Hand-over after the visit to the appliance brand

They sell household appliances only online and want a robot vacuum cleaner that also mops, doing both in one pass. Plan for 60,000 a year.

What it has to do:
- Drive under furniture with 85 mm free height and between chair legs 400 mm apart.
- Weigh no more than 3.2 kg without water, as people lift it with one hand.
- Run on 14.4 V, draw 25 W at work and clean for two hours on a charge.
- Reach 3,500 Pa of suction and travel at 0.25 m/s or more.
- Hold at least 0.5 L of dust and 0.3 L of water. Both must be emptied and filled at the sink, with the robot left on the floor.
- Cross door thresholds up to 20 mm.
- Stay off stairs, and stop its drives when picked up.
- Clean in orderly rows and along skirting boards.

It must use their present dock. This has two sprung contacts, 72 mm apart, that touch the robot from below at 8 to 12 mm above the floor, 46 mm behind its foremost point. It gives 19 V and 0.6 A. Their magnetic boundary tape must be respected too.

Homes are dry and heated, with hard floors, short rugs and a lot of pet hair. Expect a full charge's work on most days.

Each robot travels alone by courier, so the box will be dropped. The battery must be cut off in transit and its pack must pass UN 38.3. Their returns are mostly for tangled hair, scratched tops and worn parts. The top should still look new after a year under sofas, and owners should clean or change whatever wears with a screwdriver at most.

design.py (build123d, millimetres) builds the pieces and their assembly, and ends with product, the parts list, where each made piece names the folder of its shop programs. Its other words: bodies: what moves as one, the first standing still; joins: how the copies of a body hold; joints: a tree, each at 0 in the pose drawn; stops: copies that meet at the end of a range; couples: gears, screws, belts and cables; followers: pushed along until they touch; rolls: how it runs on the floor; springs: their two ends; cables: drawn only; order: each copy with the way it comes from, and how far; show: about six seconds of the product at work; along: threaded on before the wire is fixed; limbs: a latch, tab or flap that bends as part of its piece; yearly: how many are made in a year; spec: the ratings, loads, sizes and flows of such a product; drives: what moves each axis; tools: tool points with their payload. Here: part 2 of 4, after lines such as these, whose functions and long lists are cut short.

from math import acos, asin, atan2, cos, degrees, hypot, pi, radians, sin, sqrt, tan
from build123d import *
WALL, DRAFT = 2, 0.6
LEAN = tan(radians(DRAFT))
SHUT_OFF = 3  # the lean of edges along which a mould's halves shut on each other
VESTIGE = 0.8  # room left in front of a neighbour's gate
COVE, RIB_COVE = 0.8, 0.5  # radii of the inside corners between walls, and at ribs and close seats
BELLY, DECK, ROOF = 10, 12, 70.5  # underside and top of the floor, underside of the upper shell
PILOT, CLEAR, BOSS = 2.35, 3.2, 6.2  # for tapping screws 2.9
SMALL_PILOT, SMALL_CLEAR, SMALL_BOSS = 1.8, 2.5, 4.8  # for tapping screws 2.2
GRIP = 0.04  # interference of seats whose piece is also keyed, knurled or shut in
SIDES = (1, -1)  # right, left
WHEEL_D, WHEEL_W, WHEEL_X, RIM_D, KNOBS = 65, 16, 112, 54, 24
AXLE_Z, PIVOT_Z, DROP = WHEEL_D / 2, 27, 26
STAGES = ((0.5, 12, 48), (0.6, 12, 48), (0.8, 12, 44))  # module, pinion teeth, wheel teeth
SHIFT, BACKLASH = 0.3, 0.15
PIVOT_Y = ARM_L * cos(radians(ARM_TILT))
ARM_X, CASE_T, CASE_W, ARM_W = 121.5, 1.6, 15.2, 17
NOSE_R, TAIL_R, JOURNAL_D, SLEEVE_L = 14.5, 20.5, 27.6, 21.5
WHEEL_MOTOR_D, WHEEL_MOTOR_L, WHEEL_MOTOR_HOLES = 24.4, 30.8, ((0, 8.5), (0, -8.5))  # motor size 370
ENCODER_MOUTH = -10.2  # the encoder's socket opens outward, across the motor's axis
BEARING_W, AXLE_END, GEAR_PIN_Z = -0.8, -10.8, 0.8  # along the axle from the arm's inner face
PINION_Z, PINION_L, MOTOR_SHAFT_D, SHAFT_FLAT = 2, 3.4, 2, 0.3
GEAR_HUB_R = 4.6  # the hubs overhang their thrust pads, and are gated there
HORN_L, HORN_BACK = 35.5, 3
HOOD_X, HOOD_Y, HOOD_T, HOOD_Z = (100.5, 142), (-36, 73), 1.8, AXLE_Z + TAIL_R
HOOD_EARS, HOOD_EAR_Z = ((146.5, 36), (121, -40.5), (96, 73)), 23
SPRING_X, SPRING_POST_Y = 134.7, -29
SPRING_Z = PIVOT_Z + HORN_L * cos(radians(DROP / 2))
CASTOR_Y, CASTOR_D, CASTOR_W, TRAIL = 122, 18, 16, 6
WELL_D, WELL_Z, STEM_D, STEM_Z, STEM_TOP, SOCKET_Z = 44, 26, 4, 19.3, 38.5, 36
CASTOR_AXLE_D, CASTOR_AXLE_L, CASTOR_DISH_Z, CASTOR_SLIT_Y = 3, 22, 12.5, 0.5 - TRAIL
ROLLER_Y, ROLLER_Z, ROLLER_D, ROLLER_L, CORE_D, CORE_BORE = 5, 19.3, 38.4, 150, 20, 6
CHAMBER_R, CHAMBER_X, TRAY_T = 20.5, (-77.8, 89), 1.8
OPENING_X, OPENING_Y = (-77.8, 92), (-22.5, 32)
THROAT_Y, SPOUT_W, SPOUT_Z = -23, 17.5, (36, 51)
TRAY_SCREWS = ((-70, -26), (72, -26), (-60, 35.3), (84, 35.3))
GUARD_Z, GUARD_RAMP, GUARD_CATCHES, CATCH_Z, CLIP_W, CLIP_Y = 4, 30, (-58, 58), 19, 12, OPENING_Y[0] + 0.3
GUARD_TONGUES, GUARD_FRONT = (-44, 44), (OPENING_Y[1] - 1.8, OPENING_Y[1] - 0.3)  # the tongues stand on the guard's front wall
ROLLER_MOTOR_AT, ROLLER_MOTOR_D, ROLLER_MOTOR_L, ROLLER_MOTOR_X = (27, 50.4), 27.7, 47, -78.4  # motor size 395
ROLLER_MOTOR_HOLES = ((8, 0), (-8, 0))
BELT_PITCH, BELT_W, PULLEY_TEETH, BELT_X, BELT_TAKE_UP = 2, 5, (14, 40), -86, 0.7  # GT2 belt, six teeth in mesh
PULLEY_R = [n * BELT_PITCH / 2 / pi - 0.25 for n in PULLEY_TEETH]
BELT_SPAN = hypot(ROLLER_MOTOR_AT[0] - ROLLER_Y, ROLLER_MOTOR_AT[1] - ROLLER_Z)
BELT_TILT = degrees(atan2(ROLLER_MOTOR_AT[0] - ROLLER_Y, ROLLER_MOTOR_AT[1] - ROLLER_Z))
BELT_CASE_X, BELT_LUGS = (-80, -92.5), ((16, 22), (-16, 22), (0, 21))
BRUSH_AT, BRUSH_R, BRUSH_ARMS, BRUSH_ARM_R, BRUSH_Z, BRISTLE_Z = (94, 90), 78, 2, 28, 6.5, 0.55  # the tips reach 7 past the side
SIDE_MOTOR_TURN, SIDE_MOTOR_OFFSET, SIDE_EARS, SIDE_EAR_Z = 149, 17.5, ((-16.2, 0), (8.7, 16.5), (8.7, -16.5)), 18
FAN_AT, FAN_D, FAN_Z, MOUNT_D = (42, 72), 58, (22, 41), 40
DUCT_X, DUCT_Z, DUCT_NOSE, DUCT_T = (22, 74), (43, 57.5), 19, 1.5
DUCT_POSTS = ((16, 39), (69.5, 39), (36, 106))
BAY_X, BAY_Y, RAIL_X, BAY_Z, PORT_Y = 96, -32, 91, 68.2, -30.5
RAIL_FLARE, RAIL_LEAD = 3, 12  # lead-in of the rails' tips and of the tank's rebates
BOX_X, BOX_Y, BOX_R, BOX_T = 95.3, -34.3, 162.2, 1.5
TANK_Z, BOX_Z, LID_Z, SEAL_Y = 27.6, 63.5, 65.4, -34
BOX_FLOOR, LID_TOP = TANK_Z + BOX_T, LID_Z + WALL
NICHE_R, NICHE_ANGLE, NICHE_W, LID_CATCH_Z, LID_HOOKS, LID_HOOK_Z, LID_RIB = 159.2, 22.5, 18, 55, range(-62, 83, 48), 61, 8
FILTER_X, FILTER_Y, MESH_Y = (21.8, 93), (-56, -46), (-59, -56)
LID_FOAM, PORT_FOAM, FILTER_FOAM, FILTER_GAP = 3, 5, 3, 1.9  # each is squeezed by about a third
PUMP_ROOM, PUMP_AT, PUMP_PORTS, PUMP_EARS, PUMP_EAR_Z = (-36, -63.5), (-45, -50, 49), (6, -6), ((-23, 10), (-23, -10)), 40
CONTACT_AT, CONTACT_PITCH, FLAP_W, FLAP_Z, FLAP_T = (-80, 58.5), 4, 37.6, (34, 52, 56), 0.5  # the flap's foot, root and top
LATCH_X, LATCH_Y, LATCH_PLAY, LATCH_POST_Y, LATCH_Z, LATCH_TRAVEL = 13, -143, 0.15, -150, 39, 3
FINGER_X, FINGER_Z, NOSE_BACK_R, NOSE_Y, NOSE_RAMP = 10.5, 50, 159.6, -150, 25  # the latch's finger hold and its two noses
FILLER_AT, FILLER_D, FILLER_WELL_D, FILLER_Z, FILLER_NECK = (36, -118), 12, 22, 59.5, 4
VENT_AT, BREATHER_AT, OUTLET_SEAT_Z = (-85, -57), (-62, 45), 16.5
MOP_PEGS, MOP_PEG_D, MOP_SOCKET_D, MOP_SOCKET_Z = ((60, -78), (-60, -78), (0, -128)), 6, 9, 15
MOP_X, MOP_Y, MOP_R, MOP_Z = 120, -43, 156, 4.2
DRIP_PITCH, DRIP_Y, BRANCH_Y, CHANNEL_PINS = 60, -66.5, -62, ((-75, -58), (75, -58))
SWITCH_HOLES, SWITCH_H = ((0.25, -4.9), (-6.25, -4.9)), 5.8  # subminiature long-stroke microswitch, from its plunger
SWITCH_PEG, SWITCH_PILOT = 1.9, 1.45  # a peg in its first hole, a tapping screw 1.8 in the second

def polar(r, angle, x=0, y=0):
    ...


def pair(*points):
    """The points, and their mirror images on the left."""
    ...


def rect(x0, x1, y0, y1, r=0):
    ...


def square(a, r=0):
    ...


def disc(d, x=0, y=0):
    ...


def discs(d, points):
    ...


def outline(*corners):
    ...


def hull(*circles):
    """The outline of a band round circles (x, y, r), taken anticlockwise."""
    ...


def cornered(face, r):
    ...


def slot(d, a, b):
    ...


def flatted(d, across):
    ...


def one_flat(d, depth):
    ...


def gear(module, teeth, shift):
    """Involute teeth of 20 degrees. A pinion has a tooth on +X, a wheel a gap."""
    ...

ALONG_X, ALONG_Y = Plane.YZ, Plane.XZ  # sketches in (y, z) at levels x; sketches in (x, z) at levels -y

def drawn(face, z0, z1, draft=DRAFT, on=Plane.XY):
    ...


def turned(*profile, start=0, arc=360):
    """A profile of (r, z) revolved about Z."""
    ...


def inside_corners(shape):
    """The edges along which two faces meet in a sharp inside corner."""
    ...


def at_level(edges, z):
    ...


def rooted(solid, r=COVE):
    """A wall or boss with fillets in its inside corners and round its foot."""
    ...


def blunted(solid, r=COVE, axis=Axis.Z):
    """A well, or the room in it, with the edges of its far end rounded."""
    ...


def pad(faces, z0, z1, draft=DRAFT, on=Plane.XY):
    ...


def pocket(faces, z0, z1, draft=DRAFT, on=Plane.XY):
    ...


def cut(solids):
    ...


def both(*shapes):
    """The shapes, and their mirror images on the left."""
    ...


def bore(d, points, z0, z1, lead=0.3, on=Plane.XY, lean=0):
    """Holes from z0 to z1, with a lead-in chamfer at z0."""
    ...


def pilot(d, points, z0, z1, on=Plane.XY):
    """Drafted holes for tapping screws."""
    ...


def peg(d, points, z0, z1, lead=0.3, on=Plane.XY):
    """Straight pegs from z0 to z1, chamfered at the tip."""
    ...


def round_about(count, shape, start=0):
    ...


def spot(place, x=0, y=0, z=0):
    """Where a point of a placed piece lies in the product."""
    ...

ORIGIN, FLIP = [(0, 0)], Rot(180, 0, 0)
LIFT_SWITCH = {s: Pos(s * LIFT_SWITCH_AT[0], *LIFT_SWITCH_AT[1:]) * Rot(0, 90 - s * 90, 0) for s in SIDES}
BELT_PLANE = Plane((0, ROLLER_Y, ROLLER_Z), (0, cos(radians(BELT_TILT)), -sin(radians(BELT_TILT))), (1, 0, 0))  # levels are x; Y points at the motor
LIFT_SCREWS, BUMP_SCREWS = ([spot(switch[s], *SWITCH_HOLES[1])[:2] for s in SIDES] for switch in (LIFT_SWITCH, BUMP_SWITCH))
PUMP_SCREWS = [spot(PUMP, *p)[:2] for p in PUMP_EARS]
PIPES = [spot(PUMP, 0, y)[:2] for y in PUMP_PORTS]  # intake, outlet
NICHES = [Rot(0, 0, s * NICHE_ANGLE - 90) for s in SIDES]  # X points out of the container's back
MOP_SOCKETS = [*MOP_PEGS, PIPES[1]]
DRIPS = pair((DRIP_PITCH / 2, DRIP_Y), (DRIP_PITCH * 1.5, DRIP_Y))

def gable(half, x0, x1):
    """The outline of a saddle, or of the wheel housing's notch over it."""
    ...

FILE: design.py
def make_first_gear():
    with BuildPart() as wheel:
        pad(gear(STAGES[0][0], STAGES[0][2], -SHIFT), 2.3, 5.2, 0)
        pad(gear(*STAGES[1][:2], SHIFT), 5.2, 9.7, 0)
        bore(2.12, ORIGIN, 2.3, 9.7, 0.2)
        cut(turned((GEAR_HUB_R, 2.3), (9.6, 2.3), (9.5, 3.4), (GEAR_HUB_R + 0.1, 3.4)))
    return wheel.part


def make_second_gear():
    with BuildPart() as wheel:
        pad(gear(STAGES[1][0], STAGES[1][2], -SHIFT), 5.8, 9.4, 0)
        pad(gear(*STAGES[2][:2], SHIFT), 9.4, 15, 0)
        bore(2.12, ORIGIN, 5.8, 15, 0.2)
        cut(turned((GEAR_HUB_R, 5.8), (11.6, 5.8), (11.5, 7.5), (GEAR_HUB_R + 0.1, 7.5)))
    return wheel.part


def make_output_gear():
    shoulder = BEARING_W + 5
    with BuildPart() as wheel:
        pad(gear(STAGES[2][0], STAGES[2][2], -SHIFT), 9.8, 14.8, 0)
        cut([turned((5.25, 9.8), (14.2, 9.8), (14.1, 11.2), (5.35, 11.2)), turned((4.4, 14.8), (14.2, 14.8), (14.1, 13.4), (4.5, 13.4))])
        pad(disc(10.5), 9.8, shoulder)
        pad(disc(8 + GRIP), shoulder, BEARING_W - 0.4)  # in a bearing 688
        pad(flatted(7.4, 5.6), BEARING_W, AXLE_END)
        peg(6.5, ORIGIN, 14.8, ARM_W + 0.6)
        pocket(disc(3.8), ARM_W + 0.6, 1)
        pilot(PILOT, ORIGIN, AXLE_END, -1)
    return wheel.part


WHEEL_Z = (WHEEL_X - WHEEL_W / 2 - ARM_X, WHEEL_X + WHEEL_W / 2 - ARM_X)
HUB_WEB = AXLE_END - 2


def tyre_keys(grow):
    return round_about(6, rect(RIM_D / 2 - 1, RIM_D / 2 + 1 + grow, -1.2 - grow, 1.2 + grow))


def make_wheel_hub():
    face, back = WHEEL_Z
    with BuildPart() as hub:
        add(turned((0, face), (RIM_D / 2 + 1.5, face), (RIM_D / 2 + 1.5, face + 1), (RIM_D / 2, face + 1), (RIM_D / 2 - 0.16, back), (RIM_D / 2 - 1.7, back),
                   (RIM_D / 2 - 1.9, face + 1.7), (0, face + 1.7)))
        pad(tyre_keys(0), face + 1, back - 1)
        pad(round_about(8, rect(4, RIM_D / 2 - 1, -0.7, 0.7)), face + 1.7, -4)
        add(turned((10.2, face + 1), (11.8, face + 1), (11.6, -0.6), (10.4, -0.6)))  # labyrinth lip round the bearing
        pad(disc(10.9), face + 1, BEARING_W)
        fillet([e for e in inside_corners(hub.part) if hypot(*tuple(e @ 0.5)[:2]) < RIM_D / 2 - 1], COVE)
        pocket(flatted(7.5, 5.7), BEARING_W, AXLE_END - 0.2)
        bore(8.2, ORIGIN, BEARING_W, BEARING_W - 0.6, 0.2)
        pocket(disc(6.6), face, HUB_WEB)
        pocket(disc(CLEAR), HUB_WEB, AXLE_END, 0)
    return hub.part


def make_tyre():
    face, back = WHEEL_Z[0] + 1, WHEEL_Z[1]
    middle, seat, base, crown = (face + back) / 2, RIM_D / 2 - 0.7, WHEEL_D / 2 - 1.6, WHEEL_D / 2
    with BuildPart() as tyre:
        add(turned((seat, face), (base - 0.6, face), (base, face + 0.6), (base, back - 0.6), (base - 0.6, back), (seat, back)))
        pocket(tyre_keys(0.05), face, back, 0)
        for row, edge in enumerate((face, back)):
            way = 1 if edge > middle else -1
            knob = turned((base - 1, middle), (crown, middle), (crown, edge - way * 1.5), (crown - 1, edge - way * 0.4), (base - 1, edge - way * 0.4), start=-4.5, arc=9)
            add(round_about(KNOBS, knob, row * 180 / KNOBS))
    return tyre.part


def hood_body(inset):
    """The wheel housing's box and wheel arch, or with inset the room in them."""
    (x0, x1), (y0, y1), z0 = HOOD_X, HOOD_Y, DECK
    plan = rect(x0 + inset, x1 - inset, y0 + inset, y1 - inset)
    plan = plan.fillet_2d(5 - inset, plan.vertices().group_by(Axis.X)[-1])
    arch = drawn(disc(WHEEL_D + 6.6 - 2 * inset, 0, AXLE_Z), x0, x1, 0, ALONG_X) & drawn(rect(x0 + inset, ARM_X + 2 - inset, -50, 50), z0, 70) & drawn(square(400),
        HOOD_Z - 1, 70, 0)
    return drawn(plan, z0, HOOD_Z + HOOD_T - inset).fuse(arch).clean()


def hood_notches():
    """The upper halves of the arm's two bearings, open downward over the chassis's saddles."""
    inner, outer = HOOD_X[0], HOOD_X[1] - HOOD_T
    notches = [
        gable(16, inner - 4, inner + HOOD_T + 1.4), drawn(disc(JOURNAL_D - 0.2, PIVOT_Y, PIVOT_Z), inner - 4, inner + 3, 0, ALONG_X),
        gable(5.1, outer - 0.6, outer + 6), drawn(disc(4.1, PIVOT_Y, PIVOT_Z), outer - 1, outer + 6, 0, ALONG_X),
    ]
    return [notch & drawn(rect(HOOD_X[0] - 2.5, HOOD_X[1] + 2.5, 0, 100), DECK, HOOD_Z, SHUT_OFF) for notch in notches]


def hood_ears(d=7):
    return [slot(d, (x, y), (min(max(x, HOOD_X[0] + 2), HOOD_X[1] - 2), min(max(y, HOOD_Y[0] + 2), HOOD_Y[1] - 3))) for x, y in HOOD_EARS]


def hood_ear_rooms():
    return [drawn(ear, DECK, HOOD_EAR_Z, SHUT_OFF) for ear in hood_ears(8.4)]


def make_right_wheel_housing():
    top, swing = HOOD_Z + HOOD_T, radians(DROP / 2)
    stop_y = PIVOT_Y - (top - PIVOT_Z) * tan(swing) - HORN_BACK / cos(swing)
    with BuildPart() as hood:
        add(hood_body(0))
        pad(hood_ears(), HOOD_EAR_Z, HOOD_EAR_Z + WALL, 0)
        cut(hood_body(HOOD_T))
        fillet([e for e in inside_corners(hood.part) if (e @ 0.5).Z > PIVOT_Z], COVE)
        cut(hood_notches())
        pocket(discs(CLEAR, HOOD_EARS), HOOD_EAR_Z, HOOD_EAR_Z + WALL, 0)
        pocket(rect(ARM_X + 1.5, ARM_X + CASE_W + 0.8, stop_y, PIVOT_Y + 14.5), HOOD_Z, top, 0)
        peg(SWITCH_PEG, [spot(LIFT_SWITCH[1], *SWITCH_HOLES[0])[:2]], top, top + 4)
        pad(discs(4.2, LIFT_SCREWS[:1]), HOOD_Z, top - 6)
        pilot(SWITCH_PILOT, LIFT_SCREWS[:1], top, top - 5)
        pad(rect(SPRING_X - 0.7, SPRING_X + 0.7, SPRING_POST_Y, SPRING_POST_Y + 30), top, top + 2.8, 0)
        pad(disc(6.4, SPRING_X, SPRING_POST_Y), top, SPRING_Z - 0.6)
        pad(disc(4.6, SPRING_X, SPRING_POST_Y), SPRING_Z - 0.6, SPRING_Z + 0.6, 0)
        pilot(SMALL_PILOT, [(SPRING_X, SPRING_POST_Y)], SPRING_Z + 0.6, top - 0.3)
    return hood.part


def make_left_wheel_housing():
    with BuildPart() as hood:
        add(make_right_wheel_housing().mirror(Plane.YZ))
    return hood.part


def make_wheel_motor():
    with BuildPart() as motor:
        pad(disc(WHEEL_MOTOR_D), 0, -WHEEL_MOTOR_L, 0)
        fillet(motor.edges().sort_by(Axis.Z)[-1], 0.8)
        pad(disc(6.4), 0, 1.5, 0)
        pad(disc(WHEEL_MOTOR_D - 1), -WHEEL_MOTOR_L, -WHEEL_MOTOR_L - 2.4, 0)  # encoder board, Hall sensors and socket
        pad([rect(7.5, 10, -2, 2), rect(-10, -7.5, -2, 2), rect(-5, 5, ENCODER_MOUTH, ENCODER_MOUTH + 3)], -WHEEL_MOTOR_L - 2.4, -WHEEL_MOTOR_L - 6, 0)
        pocket(disc(16), -5, 3 - WHEEL_MOTOR_L, 0)
        pocket(disc(MOTOR_SHAFT_D + 0.06), 2, -40, 0)
        pocket(discs(3, WHEEL_MOTOR_HOLES), 0, -4, 0)
    return motor.part


def make_wheel_motor_rotor():
    with BuildPart() as rotor:
        pad(disc(MOTOR_SHAFT_D), -WHEEL_MOTOR_L - 6, PINION_Z, 0)
        pad(one_flat(MOTOR_SHAFT_D, SHAFT_FLAT), PINION_Z, PINION_Z + PINION_L + 0.4, 0)
        pad(disc(15), -5.1, 3.1 - WHEEL_MOTOR_L, 0)
        pad(disc(13), -WHEEL_MOTOR_L - 3, -WHEEL_MOTOR_L - 5.6, 0)  # the encoder's magnet
    return rotor.part


# ---- Castor
def castor_pocket():
    return blunted(drawn(rect(-CASTOR_W / 2 - 0.6, CASTOR_W / 2 + 0.6, -TRAIL - 10.3, -TRAIL + 10.3, 1.5), 4, STEM_Z), RIB_COVE)


def make_castor_fork():
    half, dish, end = CASTOR_W / 2 + 2.8, CASTOR_DISH_Z, CASTOR_AXLE_L / 2 + 0.2
    seat, axle_z = CASTOR_AXLE_D + 0.06, CASTOR_D / 2
    finger_y = seat / 2 - TRAIL
    with BuildPart() as fork:
        add(turned((0, dish), (19, dish), (WELL_D / 2 - 1, dish + 2), (WELL_D / 2 - 1, dish + 3), (19.2, dish + 3), (18, dish + 1.8), (0, dish + 1.8)))
        fillet(inside_corners(fork.part), WALL)
        add(rooted(drawn(rect(-half, half, -TRAIL - 12.1, -TRAIL + 12.1, 3.5), dish + 1.8, STEM_Z + 1.8)))
        cheek = hull((-TRAIL - 6, dish + 0.8, 0.5), (-TRAIL, CASTOR_D / 2, 3.6), (-TRAIL + 6, dish + 0.8, 0.5))
        add(both(drawn(cheek, CASTOR_W / 2, end + 1, 0, ALONG_X)))
        # The axle snaps up into two blind seats, past a sprung finger in front of each; a hand pulls it out with the roller
        pocket([slot(seat, (-TRAIL, 0), (-TRAIL, axle_z)), rect(CASTOR_SLIT_Y, finger_y, axle_z, dish), rect(finger_y + 1, 3, 0, dish)], -end, end, 0, ALONG_X)
        cut(both(drawn(rect(CASTOR_SLIT_Y, 3, 0, dish), end, end + 2, 0, ALONG_X)))
        barb = outline((finger_y + 0.5, axle_z - 0.5), (finger_y, axle_z - 0.5), (finger_y - 0.38, axle_z - 1.1), (finger_y - 0.38, axle_z - 1.5), (finger_y, axle_z - 2.7),
                       (finger_y + 0.5, axle_z - 2.7))
        add(both(drawn(barb, CASTOR_W / 2, end, 0, ALONG_X)))
        add(rooted(drawn(disc(STEM_D + 4.6), STEM_Z + 1.8, WELL_Z)))
        pad(outline((4.4, 4), (5.6, 4), (18.5, dish + 0.3), (4.4, dish + 0.3)), -0.9, 0.9, 0, ALONG_X)  # a skid leads the roller onto thresholds
        fillet([e for e in at_level(inside_corners(fork.part), dish) if e.length > 10 and abs((e @ 0.5).X) < 1], RIB_COVE)
        cut(castor_pocket())
        bore(STEM_D - GRIP, ORIGIN, STEM_Z, WELL_Z)
    return fork.part


def make_castor_roller():
    half = CASTOR_W / 2
    with BuildPart() as roller:
        with BuildSketch(Plane.XZ):
            with BuildLine():
                ThreePointArc((CASTOR_D / 2 - 1.6, -half), (CASTOR_D / 2, 0), (CASTOR_D / 2 - 1.6, half))
                Polyline((CASTOR_D / 2 - 1.6, half), (1.58, half), (1.58, -half), (CASTOR_D / 2 - 1.6, -half))
            make_face()
        revolve(axis=Axis.Z)
        cut([turned((3.4, s * half), (6, s * half), (5.85, s), (3.55, s)) for s in SIDES])
    return roller.part


STEM_GROOVE = (SOCKET_Z + 0.2, SOCKET_Z + 0.85)  # for an E-clip DIN 6799 3.2
STEM_HEAD = (7, 1.3)


def make_castor_stem():
    r, (head_d, head_h) = STEM_D / 2, STEM_HEAD
    with BuildPart() as stem:
        add(turned((0, STEM_Z - head_h), (head_d / 2 - 0.3, STEM_Z - head_h), (head_d / 2, STEM_Z - head_h + 0.3), (head_d / 2, STEM_Z), (r, STEM_Z),
                   (r, STEM_TOP - 0.4), (r - 0.4, STEM_TOP), (0, STEM_TOP)))
        cut(turned((1.6, STEM_GROOVE[0]), (r, STEM_GROOVE[0]), (r, STEM_GROOVE[1]), (1.6, STEM_GROOVE[1])))
    return stem.part


# ---- Roller deck
def belt_outline(inset=0):
    return hull((0, 0, 15.6 - inset), (0, BELT_SPAN, 13.6 - inset))


def tray_body(inset):
    """The roller chamber with its throat, or with inset the room in them."""
    grow = TRAY_T - inset
    r, x0, x1 = CHAMBER_R + grow, CHAMBER_X[0] - grow, CHAMBER_X[1] + grow
    foot = r - 1 + (ROLLER_Z - 4) * tan(radians(1))
    vault = hull((ROLLER_Y - foot, 4, 1), (ROLLER_Y + foot, 4, 1), (ROLLER_Y, ROLLER_Z, r))
    chamber = drawn(vault, x0, x1, 0, ALONG_X) & drawn(rect(x0, x1, -60, 60), DECK, 60)
    flank = [(42 + grow * 1.3, DECK), (SPOUT_W + 0.4 + grow, 38 + grow * 0.4), (SPOUT_W + 0.2 + grow, SPOUT_Z[1] + 0.3 + grow)]
    funnel = outline(*flank, *[(-x, z) for x, z in flank[::-1]])
    throat = drawn(funnel, -30, 30, 0, ALONG_Y) & drawn(rect(-60, 60, THROAT_Y - grow, ROLLER_Y + grow), DECK, 60)
    return chamber.fuse(throat).clean()


def belt_side():
    """All that lies beyond the drafted inner face of the belt case."""
    x = CHAMBER_X[0]
    return drawn(outline((-140, -30), (x - 42 * LEAN, -30), (x, DECK), (x - 90 * LEAN, DECK + 90), (-140, DECK + 90)), -90, 90, 0, ALONG_Y)


def catch_places():
    """The guard's two front hooks: Y points away from the roller."""
    return [Pos(x, ROLLER_Y) for x in GUARD_CATCHES]


def clip_notches():
    """Room in floor and tray for the guard's two rear clips."""
    return [rect(x - CLIP_W / 2 - 0.5, x + CLIP_W / 2 + 0.5, CLIP_Y - 4.05, CLIP_Y + 1.9) for x in GUARD_CATCHES]


def motor_slot(d, x=0, y=0):
    """The roller motor slides in these until the belt is taut."""
    return slot(d, (x, BELT_SPAN + y - BELT_TAKE_UP), (x, BELT_SPAN + y + BELT_TAKE_UP))

def make_roller_tray():
    floor_x, lip_x = BELT_CASE_X
    in_room = tray_body(TRAY_T).solid().is_inside
    with BuildPart() as tray:
        # Belt case
        pad([belt_outline(), *discs(SMALL_BOSS + 0.3, BELT_LUGS[:2])], CHAMBER_X[0] + 0.5, lip_x, on=BELT_PLANE)
        add(belt_side(), mode=Mode.INTERSECT)
        pocket(motor_slot(ROLLER_MOTOR_D + 0.6), ROLLER_MOTOR_X, -77, 0, BELT_PLANE)
        # Chamber, flange and spout
        add(tray_body(0))
        pad([rect(CHAMBER_X[0], OPENING_X[1] + 2.5, OPENING_Y[0] - 3, OPENING_Y[1] + 2), *discs(BOSS, TRAY_SCREWS)], DECK, DECK + WALL, 0)
        fillet([e for e in inside_corners(tray.part) if (e @ 0.5).X > CHAMBER_X[0] + 1 and (e @ 0.5).Z > DECK + 1.5], RIB_COVE)
        pad(discs(BOSS, TRAY_SCREWS), DECK + WALL, 21)
        pad(rect(-SPOUT_W - 1.7, SPOUT_W + 1.7, SPOUT_Z[0] - 1.7, SPOUT_Z[1] + 1.7, 2), -THROAT_Y + 0.5, -PORT_Y, on=ALONG_Y)
        pad([place * rect(-6, 6, 24.5, 26.3) for place in catch_places()], DECK + WALL, CATCH_Z)
        cut(tray_body(TRAY_T))
        fillet([e for e in inside_corners(tray.part) if in_room(e @ 0.5)], RIB_COVE)
        pocket(rect(-SPOUT_W, SPOUT_W, *SPOUT_Z, 0.8), -PORT_Y, -THROAT_Y - 2, on=ALONG_Y)
        pocket([place * rect(-4.5, 4.5, 22.55, 24.5) for place in catch_places()] + clip_notches(), DECK, DECK + WALL + RIB_COVE, 0)
        pocket([rect(x - 4.7, x + 4.7, GUARD_FRONT[0] - 0.1, GUARD_FRONT[1] + 0.1) for x in GUARD_TONGUES], DECK, DECK + WALL, 0)
        pilot(PILOT, TRAY_SCREWS, DECK, 21)
        # Inside the belt case
        cut(blunted(drawn(belt_outline(1.6), lip_x, floor_x, on=BELT_PLANE), COVE, Axis.X))
        pad(disc(22.4), floor_x, -84.2, on=BELT_PLANE)
        fillet(inside_corners(tray.part).filter_by(lambda e: e.is_closed), COVE)
        pad(discs(SMALL_BOSS + 0.3, BELT_LUGS), floor_x, lip_x, on=BELT_PLANE)
        bore(19 - GRIP, ORIGIN, -84.2, -79, on=BELT_PLANE)  # seat of a bearing 6800
        pocket([disc(15.5), motor_slot(10.2), *(motor_slot(2.7, *p) for p in ROLLER_MOTOR_HOLES)], floor_x, -77, 0, BELT_PLANE)
        pilot(SMALL_PILOT, BELT_LUGS, lip_x, floor_x - 0.5, on=BELT_PLANE)
    return tray.part


def make_belt_cover():
    with BuildPart() as cover:
        pad([belt_outline(0.15), *discs(SMALL_BOSS, BELT_LUGS[:2])], 0, -1.8, 0)
        pad(disc(8.4), 0, 0.5, 0)
        bore(5.2, ORIGIN, 0.5, -1.8)
        pocket(discs(SMALL_CLEAR, BELT_LUGS), 0, -1.8, 0)
    return cover.part


def pulley_outline(k):
    """A GT2 pulley's rim with its grooves."""
    r = PULLEY_R[k]
    return disc(2 * r).cut(*round_about(PULLEY_TEETH[k], slot(1.1, (r - 0.2, 0), (r + 1, 0)))).face()


def make_roller_pulley():
    flange = BELT_X + 0.5
    with BuildPart() as pulley:
        pad(pulley_outline(1), flange, BELT_X - BELT_W - 0.6, 0)
        pad(disc(27), flange + 1, flange, 0)
        cut(blunted(turned((4.3, BELT_X - BELT_W - 0.6), (10, BELT_X - BELT_W - 0.6), (9.9, flange - 1), (4.4, flange - 1))))
        pad(disc(12.4), flange + 1, -84, 0)
        fillet(at_level(inside_corners(pulley.part), flange + 1), 0.4)
        peg(10 + GRIP, ORIGIN, -84, -78.1)  # in a bearing 6800
        peg(5, ORIGIN, BELT_X - BELT_W - 0.6, BELT_CASE_X[1] - 1.8)
        pocket(Rot(0, 0, BELT_TILT) * square(5.3, 0.5), -78.1, -84.5)
        pocket(disc(2.4), BELT_CASE_X[1] - 1.8, -86.2, 0)
    return pulley.part


def make_motor_pulley():
    end = BELT_X - BELT_W - 0.2
    with BuildPart() as pulley:
        pad(pulley_outline(0), BELT_X + 1.5, end, 0)
        pad(disc(2 * PULLEY_R[0] + 3), end, end - 0.9, 0)
        pocket(one_flat(2.3 - GRIP, 0.3), BELT_X + 1.5, end - 0.9, 0)
    return pulley.part


def make_belt():
    band = lambda grow: hull((0, 0, PULLEY_R[1] + grow), (0, BELT_SPAN, PULLEY_R[0] + grow))
    with BuildPart() as belt:
        pad(band(0.8), BELT_X, BELT_X - BELT_W, 0)
        pocket(band(0), BELT_X, BELT_X - BELT_W, 0)
    return belt.part


def make_roller_motor():
    with BuildPart() as motor:
        pad(disc(ROLLER_MOTOR_D), 0, ROLLER_MOTOR_L, 0)
        fillet(motor.edges().sort_by(Axis.Z)[0], 1)
        pad(disc(10), 0, -2.6, 0)
        pad([disc(10), rect(-1.4, 1.4, 9.5, 10), rect(-1.4, 1.4, -10, -9.5)], ROLLER_MOTOR_L, ROLLER_MOTOR_L + 3, 0)
        pocket(disc(18), 5, ROLLER_MOTOR_L - 4, 0)
        pocket(disc(2.36), -3, ROLLER_MOTOR_L, 0)
        pocket(discs(2.5, ROLLER_MOTOR_HOLES), 0, 4, 0)
    return motor.part


def make_roller_motor_shaft():
    with BuildPart() as shaft:
        pad(disc(2.3), ROLLER_MOTOR_L - 1, -5, 0)
        pad(disc(17), 5.1, ROLLER_MOTOR_L - 4.1, 0)
        pad(one_flat(2.3, 0.3), -5, -13.4, 0)
    return shaft.part


def tee(play=0, reach=CORE_D / 2 + 1):
    """The foot and stem of a strip in the roller's core, pointing along +X."""
    half = [(6 - play, 2 + play), (7.8 + play, 2 + play), (7.8 + play, 0.8 + play), (reach, 0.8 + play)]
    return [(x, -y) for x, y in half] + half[::-1]


def core_section():
    """Outline and bore of the extruded roller core."""
    r, groove = CORE_D / 2, tee(0.1, CORE_D / 2 - 0.05)
    quarter = [polar(r, -22), polar(r, -14), *groove[3::-1], *groove[:3:-1], polar(r, 14), polar(r, 22), polar(6.6, 38), polar(6.6, 52)]
    turn = lambda p, a: polar(hypot(*p), degrees(atan2(p[1], p[0])) + a)
    return [turn(p, a) for a in range(0, 360, 90) for p in quarter], [polar(CORE_BORE / sqrt(2), a) for a in range(45, 360, 90)]


def make_roller_core():
    rim, hole = core_section()
    with BuildPart() as core:
        with BuildSketch(Plane.XY.offset(-ROLLER_L / 2)):
            Polygon(*rim, align=None)
            Polygon(*hole, align=None, mode=Mode.SUBTRACT)
        extrude(amount=ROLLER_L)
    return core.part


BLADE_SECTION = tee()[:4] + [(ROLLER_D / 2, -0.5), (ROLLER_D / 2, 0.5)] + tee()[4:]
STRIP_L = ROLLER_L - 0.4


def make_roller_blade():
    with BuildPart() as blade:
        pad(outline(*BLADE_SECTION), -STRIP_L / 2, STRIP_L / 2, 0)
    return blade.part


def make_bristle_strip():
    # The tufts are solid, and as short as the floor bends them; free they stand 1 further
    with BuildPart() as strip:
        pad(outline(*tee()), -STRIP_L / 2, STRIP_L / 2, 0)
        tuft = outline((CORE_D / 2, -0.8), (ROLLER_D / 2, -1.5), (ROLLER_D / 2, 1.5), (CORE_D / 2, 0.8))
        add([drawn(tuft, z - 1.6, z + 1.6, 0) for z in range(-70, 71, 5)])
    return strip.part


def roller_cap():
    """The flange, square plug and neck that both ends share; Z points out of the roller."""
    with BuildPart() as cap:
        pad(disc(23), 0, 1.5, 0)
        pad(square(CORE_BORE + GRIP, 0.6), 0, -7, 0)
        chamfer(cap.edges().group_by(Axis.Z)[0], 0.4)
        pad(disc(8), 1.5, 2.7, 0)
    return cap.part


def make_drive_cap():
    with BuildPart() as cap:
        add(roller_cap())
        pad(square(5.05, 0.6), 2.7, 7.4)
        chamfer(cap.edges().group_by(Axis.Z)[-1], 0.4)
        pocket(disc(2.8), -7, 6)
    return cap.part


def make_idle_cap():
    with BuildPart() as cap:
        add(roller_cap())
        pad(disc(4.8), 2.7, 3.2, 0)
        bore(3 - GRIP, ORIGIN, 3.2, -5.8, 0.2)
    return cap.part


HOLDER_X, HOLDER_W, HOLDER_FOOT = 77.9, 5.4, 8


def make_bearing_holder():
    """X points down, as on the roller."""
    plate = lambda inset: (disc(2 * (CHAMBER_R - 0.1 - inset)) & rect(-30, ROLLER_Z - HOLDER_FOOT - inset, -30, 30)).face()
    with BuildPart() as holder:
        pad(plate(0), 0, HOLDER_W)
        pocket(plate(1.6), HOLDER_W, 1.6)
        pad(disc(10.4), 1.6, HOLDER_W)
        fillet(inside_corners(holder.part), COVE)
        bore(7 - GRIP, ORIGIN, 0, 3.3)  # seat of a bearing 683
        pocket(disc(5.4), 3.3, 4.2, 0)
    return holder.part


def make_felt_washer():
    with BuildPart() as washer:
        with BuildSketch():
            Circle(9)
            Circle(3.85, mode=Mode.SUBTRACT)
        extrude(amount=1)
    return washer.part


GUARD_WINDOW = (ROLLER_Y - 14.5, ROLLER_Y + 14.5)


def guard_body(inset):
    x0, x1, y0, y1 = OPENING_X[0] + 0.4, OPENING_X[1] - 0.3, OPENING_Y[0] + 0.3, OPENING_Y[1] - 0.3
    toe = (y1 - (BELLY - GUARD_Z) / tan(radians(GUARD_RAMP)) - inset * tan(radians(GUARD_RAMP / 2)), GUARD_Z + inset)
    ramp = outline((y0 - 5, GUARD_Z + inset), toe, polar(25, GUARD_RAMP, *toe), (y0 - 5, DECK + 9))
    return drawn(rect(x0 + inset * 0.7, x1 - inset, y0 + inset, y1 - inset, 2.5 - inset), DECK, GUARD_Z, 1) & drawn(ramp, -100, 100, 0, ALONG_X)


def guard_room():
    relief = outline((ROLLER_Y - 13, DECK), (ROLLER_Y - 5, 7), (ROLLER_Y + 5, 7), (ROLLER_Y + 13, DECK))
    return [guard_body(1.5), drawn(relief, OPENING_X[0] - 1, -ROLLER_L / 2, 0, ALONG_X)]


def guard_windows():
    """Through these the mould reaches under the front barbs."""
    levels = GUARD_Z - 1, CATCH_Z + 0.15
    window = drawn(rect(-3.9, 3.9, 20, 26.1), *levels, SHUT_OFF) & drawn(rect(-9, 9, 24.15, 30), *levels)
    return [place * window for place in catch_places()]


def guard_clips(*profile):
    """A profile of (distance behind the guard, z), as wide as each rear clip."""
    width = rect(-CLIP_W / 2, CLIP_W / 2, -40, 0)
    bar = drawn(outline(*((CLIP_Y - back, z) for back, z in profile)), -CLIP_W, CLIP_W, 0, ALONG_X) & drawn(width, DECK, 30, SHUT_OFF).fuse(drawn(width, DECK, 0))
    return [Pos(x, 0) * bar for x in GUARD_CATCHES]


def make_roller_guard():
    floor = GUARD_Z + 1.5
    with BuildPart() as guard:
        add(guard_body(0))
        room, relief = guard_room()
        cut(room)
        fillet(inside_corners(guard.part), COVE)
        cut(relief)
        pocket(rect(-ROLLER_L / 2 - 0.6, ROLLER_L / 2 + 0.6, *GUARD_WINDOW, 1), floor, GUARD_Z, 0)
        pad([rect(HOLDER_X, HOLDER_X + HOLDER_W + 0.5, ROLLER_Y + s * 8, ROLLER_Y + s * 9.6) for s in SIDES], floor, HOLDER_FOOT, 0)
        pad(rect(HOLDER_X + HOLDER_W + 0.1, HOLDER_X + HOLDER_W + 1.9, ROLLER_Y - 12, ROLLER_Y + 12), floor, ROLLER_Z)
        # Square barbs hook over the tray in front
        ledge = CATCH_Z + 0.15
        barb = outline((23.6, ledge), (25.15, ledge), (25.15, ledge + 0.5), (24.25, ledge + 2.4), (23.6, ledge + 2.4))
        for place in catch_places():
            add([drawn(place * rect(-4, 4, 23.1, 24.45), BELLY - 0.8, ledge + 2.4), place * drawn(barb, -3, 3, 0, ALONG_X)])
        cut(guard_windows())
        # Two tongues enter the tray's flange, so that the guard can't slide off its barbs
        y0, y1 = GUARD_FRONT
        tongue = outline((y0, DECK), (y1, DECK), (y1 - 0.1, DECK + 2.4), (y0 + 0.45, DECK + 2.4), (y0 + 0.02, DECK + 1.2))
        add([drawn(tongue, x - 4, x + 4, 0, ALONG_X) for x in GUARD_TONGUES])
        # Behind, two folded clips lock over the chassis's floor until their tabs are pinched
        ledge, tab, top = DECK + 0.2, GUARD_Z + 2.5, DECK + 11
        add(guard_clips((-1.5, DECK), (0, DECK), (0.15, top - 1.4), (2.3, top - 1.4), (2.6, tab), (3.75, tab), (3.85, ledge), (4.65, ledge), (4.65, ledge + 0.4),
                        (3.85, ledge + 2.4), (3.65, top), (-1.25, top)))
    return guard.part


LIP_SECTION = [(-15.5, 0), (-9.3, 0), (-6, -3.35), (-6.6, -3.95), (-9.6, -1), (-15.5, -1)]


def make_guard_lip():
    with BuildPart() as lip:
        pad(outline(*LIP_SECTION), -ROLLER_L / 2, ROLLER_L / 2, 0, ALONG_X)
    return lip.part


# ---- Side brushes
def make_side_gearmotor():
    with BuildPart() as motor:
        pad(hull((0, 0, 10.8), (SIDE_MOTOR_OFFSET, 0, 13.2)), 14.5, 26, 0)
        pad([slot(7, p, (SIDE_MOTOR_OFFSET / 2 * (p[0] > 0), 0)) for p in SIDE_EARS], SIDE_EAR_Z, SIDE_EAR_Z + WALL, 0)
        pad(disc(24.4, SIDE_MOTOR_OFFSET), 26, 45, 0)
        pad([disc(7, SIDE_MOTOR_OFFSET), *(rect(SIDE_MOTOR_OFFSET - 1, SIDE_MOTOR_OFFSET + 1, s * 8, s * 8.5) for s in SIDES)], 45, 47, 0)
        pad(disc(11), 14.5, 12.4, 0)
        pocket(disc(7.1), 12.4, 24, 0)
        pocket(discs(CLEAR, SIDE_EARS), SIDE_EAR_Z, SIDE_EAR_Z + WALL, 0)
    return motor.part


def make_side_shaft():
    with BuildPart() as shaft:
        pad(disc(7), 23.9, 12.2, 0)
        pad(square(5, 0.6), 12.2, 7, 0)
        pilot(SMALL_PILOT, ORIGIN, 7, 15.5)
    return shaft.part


def make_bristles():
    """Two tufts of nylon on a ring that the hub is moulded round."""
    with BuildPart() as tufts:
        add(turned((6.4, BRUSH_Z - 0.5), (8, BRUSH_Z - 0.5), (8, BRUSH_Z + 0.5), (6.4, BRUSH_Z + 0.5)))
        root = drawn(rect(7, BRUSH_ARM_R + 1.5, -1.5, 1.5), BRUSH_Z - 0.7, BRUSH_Z + 0.7, 0)
        hairs = []
        for k in range(-2, 3):
            start, tip = Vector(BRUSH_ARM_R + 0.5, k * 0.55, BRUSH_Z), Vector(*polar(BRUSH_R, k), BRISTLE_Z)
            hairs.append(Solid.extrude(Plane(start, x_dir=(0, 1, 0), z_dir=(1, 0, 0)) * rect(-0.22, 0.22, -0.5, 0.5), tip - start))
        add(round_about(BRUSH_ARMS, root.fuse(*hairs)))
    return tufts.part


def make_brush_hub():
    with BuildPart() as hub:
        add(turned((3, 4), (9.6, 4), (10, BRUSH_Z), (9.6, 8.2), (4.6, 8.8), (4.5, 12), (0, 12), (0, 5.2), (2.9, 5.2)))
        for way in SIDES:
            pad(round_about(BRUSH_ARMS, hull((9, 0, 3.4), (BRUSH_ARM_R - 2.7, 0, 2.7))), BRUSH_Z, BRUSH_Z + way * 1.9, 3)
        pocket(square(5.2, 0.5), 12, 7)
        pocket(disc(SMALL_CLEAR), 5, 7, 0)
        cut(make_bristles())
    return hub.part


# ---- Blower and duct
def make_blower():
    low, high = FAN_Z
    with BuildPart() as blower:
        pad([disc(FAN_D), rect(-FAN_D / 2, -10, 0, 28)], low, high, 0)
        pad(disc(34), low, DECK + WALL, 0)
        pad(disc(27), high, high + 1.6, 0)
        pocket([disc(FAN_D - 3), rect(-FAN_D / 2 + 1.5, -11.5, 0, 33)], low + 1.5, high - 1.5, 0)
        pocket(disc(24), high - 2, high + 2, 0)
        pocket(disc(3.06), low + 2, DECK + 4, 0)
    return blower.part


def make_impeller():
    low, high = FAN_Z
    with BuildPart() as impeller:
        add(turned((0, DECK + 4.1), (1.5, DECK + 4.1), (1.5, low + 2), (23, low + 2), (23, low + 3.2), (7, low + 4), (3, low + 9), (0, low + 9)))
        pad(round_about(9, outline((10, 0), (16, 3), (20, 10.5), (19.2, 10.9), (15.4, 3.7), (9.6, 0.8))), low + 3, high - 3, 0)
        add(turned((12.5, high - 3.2), (23, high - 3.2), (23, high - 2.2), (12.5, high - 2.2)))
    return impeller.part


def make_blower_mount():
    with BuildPart() as mount:
        add(turned((10, DECK), (MOUNT_D / 2, DECK), (MOUNT_D / 2 + 0.15, FAN_Z[0]), (16.9, FAN_Z[0]), (16.9, DECK + WALL), (10, DECK + WALL)))
    return mount.part


def make_blower_seal():
    with BuildPart() as seal:
        with BuildSketch():
            Circle(18.5)
            Circle(13.5, mode=Mode.SUBTRACT)
        extrude(amount=3)
    return seal.part


def duct_body(inset):
    """The duct from its mouth to the blower, or with inset its passage."""
    (x0, x1), (z0, z1), far = DUCT_X, DUCT_Z, FAN_AT[1] + DUCT_NOSE
    plan = hull((x0 + 4, BAY_Y - 12, 4.2 - inset), (x1 - 3, BAY_Y - 12, 4.2 - inset), (FAN_AT[0] + 0.3, FAN_AT[1], DUCT_NOSE - inset))
    rise = (far - PORT_Y) * LEAN
    side = outline((PORT_Y, z0 + inset), (far, z0 + inset + rise * bool(inset)), (far, z1 - inset - 1.8 * rise), (PORT_Y, z1 - inset))
    body = drawn(plan, z0, z1) & drawn(side, 0, 100, 0, ALONG_X)
    edges = [e for e in body.edges() if (e @ 0.5).Y > PORT_Y + 1 and abs((e % 0.5).Z) < 0.5 and (e @ 0.5).Z > z0 + 0.1]
    return body.fillet(COVE + DUCT_T - inset, edges)


def make_duct():
    with BuildPart() as duct:
        add(duct_body(0))
        pad([slot(7.5, p, (FAN_AT[0], min(p[1], FAN_AT[1]))) for p in DUCT_POSTS], DUCT_Z[0], DUCT_Z[0] + WALL, 0)
        cut(duct_body(DUCT_T))
        pocket([disc(27.6, *FAN_AT), *discs(CLEAR, DUCT_POSTS)], DUCT_Z[0], DUCT_Z[0] + 2.9, 0)
    return duct.part


# ---- Container: a water tank with the dust box welded on as its lid
TANK_INSET = round((BOX_Z - TANK_Z) * LEAN, 2)
INLET = (-SPOUT_W + 0.2, SPOUT_W - 0.2, SPOUT_Z[0] + 0.2, SPOUT_Z[1] - 0.2)
OUTLET = (DUCT_X[0] + 2.2, DUCT_X[1] - 2, DUCT_Z[0] + DUCT_T + 0.2, DUCT_Z[1] - DUCT_T - 0.2)
SEAL_FACE = (-22, DUCT_X[1] + 2.5, SPOUT_Z[0] - 4, DUCT_Z[1] + 1.5)
INTAKE_Z = BELLY + BOX_T + 0.4


def box_plan(inset):
    with BuildSketch() as plan:
        Circle(BOX_R - inset)
        add(rect(inset - BOX_X, BOX_X - inset, -170, BOX_Y - inset), mode=Mode.INTERSECT)
        fillet(plan.vertices(), 4 - min(inset, 2.5))
    return plan.face()


def niches(grow):
    """The lid's straps lie in these."""
    return [place * rect(NICHE_R - grow, 170, -NICHE_W / 2 - grow, NICHE_W / 2 + grow) for place in NICHES]


def box_outline(inset=0):
    return box_plan(inset).cut(*niches(inset)).face()


def box_body(inset, top, foot):
    return drawn(box_plan(inset), top, foot).cut(*(drawn(niche, foot, top) for niche in niches(inset + (top - foot) * LEAN)))


def rail_rebates(grow):
    """They flare inward and upward at the front, to find the rails."""
    x, y, z = RAIL_X - 0.3 - grow, BOX_Y - RAIL_LEAD, DECK + grow
    plan = outline((x + 0.2, y), (99, y), (99, BOX_Y), (x - RAIL_FLARE, BOX_Y))
    side = outline((y, 0), (BOX_Y, 0), (BOX_Y, z + RAIL_FLARE), (y, z - 0.1))
    return both(drawn(rect(x, 100, -170, 0), BELLY, z, 0), drawn(plan, BELLY, z + RAIL_FLARE + 1) & drawn(side, 80, 101, 0, ALONG_X))


def tank_room():
    return box_body(TANK_INSET + BOX_T, TANK_Z, BELLY + BOX_T).cut(*rail_rebates(BOX_T))


def make_water_tank():
    floor, outlet, in_room = BELLY + BOX_T, PIPES[1:], tank_room().solid().is_inside
    with BuildPart() as tank:
        add(box_body(TANK_INSET, TANK_Z, BELLY))
        cut([tank_room(), *rail_rebates(0)])
        pad(discs(MOP_SOCKET_D + 2 * BOX_T, MOP_SOCKETS), floor, MOP_SOCKET_Z + BOX_T)
        corners = [e for e in inside_corners(tank.part) if in_room(e @ 0.5)]
        fillet([e for e in corners if (e @ 0.5).Y < BOX_Y - RAIL_LEAD or e.length > BOX_X], COVE)  # all but the rebates' flares
        bore(MOP_SOCKET_D, MOP_SOCKETS, BELLY, MOP_SOCKET_Z, 0.4, lean=LEAN)
        pad(discs(9.8, outlet), OUTLET_SEAT_Z, OUTLET_SEAT_Z + 4)
        bore(6.8, outlet, OUTLET_SEAT_Z + 4, OUTLET_SEAT_Z, 0.5)  # for an O-ring 2.5 x 2
        pocket(discs(2, outlet), OUTLET_SEAT_Z, MOP_SOCKET_Z, 0)
    return tank.part


def box_room():
    return box_body(BOX_T, BOX_Z, BOX_FLOOR)


def finger_notch(z):
    return drawn(rect(-FINGER_X, FINGER_X, -200, -155), BOX_Z, z, SHUT_OFF)


def latch_notch():
    return finger_notch(FINGER_Z - LATCH_TRAVEL - 0.5)


def latch_groove():
    """The vestige of the latch's gate runs free in this."""
    return rect(-2.5, 2.5, LATCH_Y - 1, LATCH_Y + VESTIGE, 0.5)


def catch_slopes():
    """The straps of the lid ride out over these."""
    slope = outline((NICHE_R, BOX_Z), (NICHE_R + 1.2, BOX_Z - 2.1), (NICHE_R + 2.5, BOX_Z - 2.1), (NICHE_R + 2.6, BOX_Z))
    return [place * drawn(slope, -4.5, 4.5, 0, ALONG_Y) for place in NICHES]


def make_dust_box():
    (room_x, room_y), rib = PUMP_ROOM, 2
    play = LATCH_PLAY - (BOX_Z - BOX_FLOOR) * LEAN  # the latch's guides have its draft
    latch_x, latch_y, guide_y = LATCH_X + play, LATCH_Y + play, LATCH_Y + 2.4
    in_room = box_room().solid().is_inside
    with BuildPart() as box:
        add(box_body(0, BOX_Z, TANK_Z))
        pad(rect(*SEAL_FACE, 2), -BOX_Y + 1, -SEAL_Y, 0, ALONG_Y)
        # Lugs for the lid's hooks and catches for its straps
        pad([rect(x - 3.7, x + 3.7, BOX_Y - 1, BOX_Y + 1.2) for x in LID_HOOKS], BOX_Z, LID_HOOK_Z, 0)
        pad([place * rect(NICHE_R - 1, NICHE_R + 1, -3.5, 3.5) for place in NICHES], BOX_Z, LID_CATCH_Z)
        cut([box_room(), *catch_slopes()])
        # Partitions round the filter, the pump and the latch; the guides of filter and mesh
        walls = [rect(FILTER_X[0] - 2.3, FILTER_X[0] - 0.3, MESH_Y[0] - 1.9, BOX_Y - 1), rect(room_x - rib, room_x, room_y - rib, BOX_Y - 1),
                 rect(-BOX_X + 1, room_x, room_y - rib, room_y),
                 rect(-latch_x - rib, latch_x + rib, latch_y, guide_y), *(rect(s * latch_x, s * (latch_x + rib), -BOX_R + 1.2, guide_y) for s in SIDES)]
        guides = [rect(x0, x1, y0, y0 + 1.9) for x0, x1 in ((FILTER_X[0] - 1.5, FILTER_X[0] + 2.5), (FILTER_X[1] - 2.5, BOX_X - 1))
                  for y0 in (FILTER_Y[1] + FILTER_GAP, MESH_Y[0] - 1.9)]
        pad(walls + guides, BOX_FLOOR, BOX_Z)
        fillet([e for e in inside_corners(box.part) if in_room(e @ 0.5)], COVE)
        pad(rect(*FILTER_X, FILTER_Y[1] + FILTER_GAP + 0.05, FILTER_Y[1] + FILTER_GAP + 1.5), BOX_FLOOR, BOX_FLOOR + 2.5, 0)
        # The latch's post, which guides its spring
        pad(disc(5.3, 0, LATCH_POST_Y), BOX_FLOOR, LATCH_Z + WALL)
        pilot(SMALL_PILOT, [(0, LATCH_POST_Y)], LATCH_Z + WALL, BOX_FLOOR + 1)
        cut(latch_notch())
        pocket(latch_groove(), BOX_Z, BOX_Z - LATCH_TRAVEL - 2)
        # The tank's filler rises through the box to a well, so that it is filled upright with the lid shut
        pad(disc(FILLER_WELL_D + 3.7, *FILLER_AT), BOX_FLOOR, BOX_Z)
        pocket(disc(FILLER_WELL_D, *FILLER_AT), BOX_Z, FILLER_Z)
        pocket(disc(FILLER_WELL_D + 0.7, *FILLER_AT), TANK_Z, FILLER_Z - BOX_T)
        pad(disc(FILLER_D + 2 * BOX_T, *FILLER_AT), FILLER_Z - BOX_T, FILLER_Z - FILLER_NECK)
        fillet(inside_corners(box.part).filter_by(lambda e: e.is_closed and e.radius > FILLER_D / 2), COVE)
        bore(FILLER_D, [FILLER_AT], FILLER_Z, FILLER_Z - FILLER_NECK, 0.4, lean=LEAN)
        # The pump's bosses, pipes and barbs; the tank's vent
        add([rooted(drawn(boss, BOX_FLOOR, PUMP_EAR_Z), RIB_COVE) for boss in discs(SMALL_BOSS + 0.2, PUMP_SCREWS)])
        pilot(SMALL_PILOT, PUMP_SCREWS, PUMP_EAR_Z, BOX_FLOOR + 0.5)
        peg(3.4, PIPES, BOX_FLOOR, BOX_FLOOR + 5, 0.4)
        pad(disc(6.2, *PIPES[0]), TANK_Z, INTAKE_Z)
        pad(disc(6.5, *PIPES[1]), TANK_Z, OUTLET_SEAT_Z + 1.6)
        pocket(discs(3.3, PIPES), INTAKE_Z, TANK_Z)
        pocket([Pos(*PIPES[0]) * gap for gap in round_about(4, rect(1, 4, -0.5, 0.5))], INTAKE_Z, INTAKE_Z + 2.5, 0)  # the strainer's slots
        pocket(discs(1.5, [*PIPES, VENT_AT]), TANK_Z, BOX_FLOOR + 5, 0)
        # Tongues that locate the box in the tank for welding
        inner = TANK_INSET + BOX_T + 0.15
        pad([rect(-80, 80, BOX_Y - inner - 1.2, BOX_Y - inner),
             *(rect(s * (BOX_X - inner - 1.2), s * (BOX_X - inner), y, y + 18) for s in SIDES for y in (-70, -122))], TANK_Z, TANK_Z - 1.5, 0)
        pocket([rect(*INLET, 1), rect(*OUTLET, 1), Pos(*CONTACT_AT) * rect(-7.1, 7.1, -2.6, 2.6), disc(2.5, *BREATHER_AT)], -SEAL_Y, -BOX_Y + 2.2, 0, ALONG_Y)
    return box.part


def make_inlet_flap():
    """Glued above its root, it hangs over the inlet and keeps the dirt in; the air lifts it."""
    with BuildPart() as flap:
        pad(rect(-FLAP_W / 2, FLAP_W / 2, FLAP_Z[0], FLAP_Z[2], 1.5), 0, FLAP_T, 0)
    return flap.part


def lid_windows():
    """The eyes of the lid's straps and hooks."""
    return [*(drawn(place * rect(NICHE_R - 0.5, 170, -4.5, 4.5), LID_TOP, LID_CATCH_Z, SHUT_OFF) for place in NICHES),
            *(drawn(rect(x - 4.3, x + 4.3, BOX_Y - 0.3, BOX_Y + 6), LID_TOP, LID_HOOK_Z, SHUT_OFF) for x in LID_HOOKS)]


def make_box_lid():
    """It is hooked in at the front and swung down until its two straps snap."""
    r, foot, front = NICHE_R + 0.15, LID_CATCH_Z - 3, BOX_Y + 1.65
    frame = [(88, -72), (88, -124), (60, -138.5), (-60, -138.5), (-88, -124), (-88, -72)]
    ribs = [*zip(frame, frame[1:] + frame[:1]), *(((x, y), (x, frame[2][1])) for x, y in ((-60, frame[0][1]), (-28, -41), (12, -41), (60, frame[0][1])))]
    with BuildPart() as lid:
        pad([box_outline(), *(place * rect(NICHE_R - 1, r + 1.45, -7.5, 7.5) for place in NICHES), *(rect(x - 7, x + 7, BOX_Y - 1, front) for x in LID_HOOKS)], LID_Z, LID_TOP, 0)
        pad([place * rect(r, r + 1.45, -7.5, 7.5) for place in NICHES], LID_Z, foot)
        pad([rect(x - 7, x + 7, BOX_Y + 0.15, front) for x in LID_HOOKS], LID_Z, LID_HOOK_Z - 1.8)
        cut([place * drawn(outline((r - 0.15, foot + 1.6), (r + 0.75, foot), (r - 0.15, foot)), -8, 8, 0, ALONG_Y) for place in NICHES])
        cut(lid_windows())
        pocket(outline((front + 0.4, LID_TOP), (front - 4.4, LID_TOP), (front + 0.4, LID_TOP - 1.2)), -100, 100, 0, ALONG_X)  # lead-in under the shell
        pocket([rect(-LATCH_X - 0.6, LATCH_X + 0.6, -170, NOSE_Y + 1), disc(FILLER_WELL_D, *FILLER_AT)], LID_Z, LID_TOP, 0)
        pad([slot(1.5, a, b) for a, b in ribs], LID_Z, LID_Z - LID_RIB)
    return lid.part


def make_lid_gasket():
    """Narrow bands over the rim, the partitions and the filter."""
    (room_x, room_y), band = PUMP_ROOM, 5
    with BuildPart() as gasket:
        with BuildSketch():
            add(box_outline(0.2))
            add(box_outline(band), mode=Mode.SUBTRACT)
            add([rect(room_x - 3.5, room_x + 1.5, room_y - 3.5, BOX_Y - 1), rect(1 - BOX_X, room_x, room_y - 3.5, room_y + 1.5),
                 rect(FILTER_X[0] - 3.8, FILTER_X[0] + 1.2, FILTER_Y[0], BOX_Y - 1), rect(FILTER_X[0], BOX_X - 1, FILTER_Y[1] - 4, FILTER_Y[1]),
                 rect(-LATCH_X - 4.5, LATCH_X + 4.5, 3 - BOX_R, LATCH_Y + 3.6)])
            add([rect(-LATCH_X - 0.3, LATCH_X + 0.3, -170, LATCH_Y + 0.3), latch_groove()], mode=Mode.SUBTRACT)
        extrude(amount=LID_FOAM)
    return gasket.part


def make_filler_gasket():
    return make_ring(FILLER_WELL_D, FILLER_WELL_D + 8, LID_FOAM)


def make_port_gasket():
    with BuildPart() as gasket:
        with BuildSketch():
            add(rect(*SEAL_FACE, 2))
            add([rect(*INLET, 1), rect(*OUTLET, 1)], mode=Mode.SUBTRACT)
        extrude(amount=PORT_FOAM)
    return gasket.part


def make_filter_gasket():
    (x0, x1), z0, z1, land = FILTER_X, BOX_FLOOR, LID_Z - LID_FOAM, 5
    with BuildPart() as gasket:
        with BuildSketch():
            add(rect(x0, x1, z0, z1))
            add(rect(x0 + land, x1 - land, z0 + land, z1 - land, 1), mode=Mode.SUBTRACT)
        extrude(amount=FILTER_FOAM)
    return gasket.part


def latch_outline(inset=0):
    return (disc(2 * (BOX_R - BOX_T - LATCH_PLAY - inset)) & rect(inset - LATCH_X, LATCH_X - inset, -170, LATCH_Y - inset)).face()


def latch_cup():
    plan = (latch_outline(1.8) & rect(-FINGER_X, FINGER_X, -170, 0)).face()
    return [blunted(drawn(cornered(plan, 2 * COVE), BOX_Z, LATCH_Z + WALL), COVE, -Axis.Z), finger_notch(FINGER_Z)]


def make_latch():
    """A cup: a finger hooks over its lip, presses it down and pulls the container out."""
    top, foot = ROOF - 0.5, BOX_FLOOR + LATCH_TRAVEL
    crest = (1.5 - NOSE_BACK_R, top)
    ramp = outline((-170, BOX_Z), (-170, top), crest, polar(10, -NOSE_RAMP, *crest), (NOSE_Y + 2, BOX_Z))
    with BuildPart() as latch:
        pad(cornered(latch_outline(), COVE + 0.4), BOX_Z, foot)
        chamfer(latch.edges().group_by(Axis.Z)[0], 0.5)
        cut([*latch_cup(), blunted(drawn(cornered(latch_outline(2), 2 * COVE), foot, LATCH_Z))])
        pocket(disc(5.5, 0, LATCH_POST_Y), LATCH_Z, LATCH_Z + WALL, 0)
        # The noses stand behind the shell's skirt
        nose = (disc(2 * NOSE_BACK_R) & rect(FINGER_X, LATCH_X, -170, NOSE_Y)).face()
        add(both(drawn(nose, BOX_Z, top) & drawn(ramp, 0, 20, 0, ALONG_X)))
    return latch.part


def filter_frame(y0, y1):
    with BuildPart() as frame:
        pad(rect(*FILTER_X, BOX_FLOOR, BOX_Z), -y1, -y0, 0, ALONG_Y)
        chamfer(frame.edges().filter_by(Axis.Y).group_by(Axis.Z)[0], 0.5)
        pocket(rect(FILTER_X[0] + 2.5, FILTER_X[1] - 2.5, BOX_FLOOR + 2.5, BOX_Z - 2.5), -y1, -y0, 0, ALONG_Y)
    return frame.part


def make_hepa_filter():
    with BuildPart() as element:
        add(filter_frame(*FILTER_Y))
        fold = [(FILTER_X[0] + 2 + k * (FILTER_X[1] - FILTER_X[0] - 4) / 30, FILTER_Y[k % 2] + (1, -2)[k % 2]) for k in range(31)]
        pad(outline(*fold, *[(x, y + 1.3) for x, y in fold[::-1]]), BOX_FLOOR + 2, BOX_Z - 2, 0)
    return element.part


def make_mesh_filter():
    with BuildPart() as mesh:
        # The frame is a wedge that follows the draft of its guides
        add(filter_frame(MESH_Y[0] - 1, MESH_Y[1]))
        wedge = outline((MESH_Y[0], BOX_FLOOR), (MESH_Y[1], BOX_FLOOR), (MESH_Y[1], BOX_Z), (MESH_Y[0] - (BOX_Z - BOX_FLOOR) * LEAN, BOX_Z))
        blank = drawn(wedge, *FILTER_X, 0, ALONG_X)
        add(blank.chamfer(0.5, None, [e for e in blank.edges() if (e @ 0.5).Z < BOX_Z - 1]), mode=Mode.INTERSECT)
        pad([rect(x, x + 0.5, BOX_FLOOR + 2, BOX_Z - 2) for x in range(27, 90, 3)], -MESH_Y[0] - 0.5, -MESH_Y[0], 0, ALONG_Y)
    return mesh.part


def make_pump():
    with BuildPart() as pump:
        pad(disc(22), -7, 7, 0, ALONG_X)
        pad(disc(15), -7, -41, 0, ALONG_X)
        pocket(disc(16.2), -4, 7, 0, ALONG_X)
        ear_z = PUMP_EAR_Z - PUMP_AT[2]
        pad(slot(5.2, *PUMP_EARS), ear_z, ear_z + 1.8, 0)
        pocket(discs(SMALL_CLEAR, PUMP_EARS), ear_z, ear_z + 1.8, 0)
        peg(3.4, [(0, y) for y in PUMP_PORTS], -8, -14.5, 0.4)
        pocket(discs(1.5, [(0, y) for y in PUMP_PORTS]), -7, -14.5, 0)
        cut(Location(ALONG_X) * turned((8.8, -0.7), (10.2, -0.7), (10.2, 0.7), (8.8, 0.7), start=-52, arc=284))  # the bore of its hose
    return pump.part


def make_pump_rotor():
    with BuildPart() as rotor:
        pad([disc(9), *round_about(3, disc(6, 5))], -3.9, 6, 0, ALONG_X)
    return rotor.part


def make_filler_plug():
    r, flange = FILLER_D / 2, 1.5
    with BuildPart() as plug:
        add(turned((0, flange), (r + 2, flange), (r + 2, 0), (r + 0.2, 0), (r + 0.15, 1 - FILLER_NECK), (r - 0.5, -FILLER_NECK), (r - 1.5, -FILLER_NECK), (r - 1.6, 0), (0, 0)))
        pad(slot(2.6, (-5.5, 0), (5.5, 0)), flange, LID_TOP - FILLER_Z - 0.2, 1)  # pull tab
    return plug.part


def mop_outline(inset=0):
    with BuildSketch() as plan:
        Circle(MOP_R - inset)
        add(rect(inset - MOP_X, MOP_X - inset, -170, MOP_Y - inset), mode=Mode.INTERSECT)
        fillet(plan.vertices(), 12 - min(inset, 8))
    return plan.face()


def make_mop_plate():
    floor = MOP_Z + WALL
    with BuildPart() as plate:
        pad(mop_outline(), MOP_Z, BELLY - 1.2)
        pocket(mop_outline(1.5), BELLY - 1.2, floor)
        peg(2.5, CHANNEL_PINS, floor, floor + WALL)
        pad(discs(5, DRIPS), MOP_Z, MOP_Z - 0.8, 0)  # the drip holes touch the cloth, which wicks them
        pocket(discs(1.5, DRIPS), MOP_Z - 0.8, floor, 0)
        pad([Pos(*p) * rib for p in MOP_PEGS for rib in (rect(-6.5, 6.5, -0.7, 0.7), rect(-0.7, 0.7, -6.5, 6.5))], floor, BELLY, 0)
        pad(discs(MOP_PEG_D + 0.4, MOP_PEGS), floor, BELLY - 0.1)
        peg(MOP_PEG_D, MOP_PEGS, BELLY - 0.1, 14, 0.6)
        pocket(discs(3.2, MOP_PEGS), 14, floor)
    return plate.part


def mop_channels():
    """The feed, and narrow grooves that fork twice: the way to each drip hole is equally long."""
    floor, feed, forks = MOP_Z + WALL, PIPES[1], pair((DRIP_PITCH, BRANCH_Y))
    runs = [(feed, (0, feed[1])), ((0, feed[1]), (0, BRANCH_Y)), forks, *zip(forks, pair((DRIP_PITCH, DRIP_Y))), DRIPS[:2], DRIPS[2:]]
    return [drawn(disc(2.5, *feed), floor, MOP_SOCKET_Z - 1), *(drawn(slot(1.1, a, b), floor, floor + 0.9, 0) for a, b in runs)]


def make_channel_cover():
    """It is welded on the mop plate; its hollow peg plugs into the tank's outlet."""
    floor, feed, reach = MOP_Z + WALL, PIPES[1], DRIPS[1][0] + 4
    with BuildPart() as cover:
        pad(rect(-reach, reach, DRIP_Y - 4, feed[1] + 4.5, 3), floor, floor + WALL, 0)
        pad(disc(MOP_PEG_D + 0.4, *feed), floor + WALL, BELLY - 0.1)
        peg(MOP_PEG_D, [feed], BELLY - 0.1, MOP_SOCKET_Z - 1, 0.6)
        cut(mop_channels())
        pocket(discs(2.7, CHANNEL_PINS), floor, floor + WALL, 0)
    return cover.part

def make_mop_grommet():
    inner, outer = MOP_PEG_D / 2 - 0.12, MOP_SOCKET_D / 2 + 0.15
    with BuildPart() as grommet:
        add(turned((inner + 0.5, 0), (outer, 0), (outer, 4.4), (outer - 0.5, 4.9), (inner, 4.9), (inner, 0.5)))
    return grommet.part
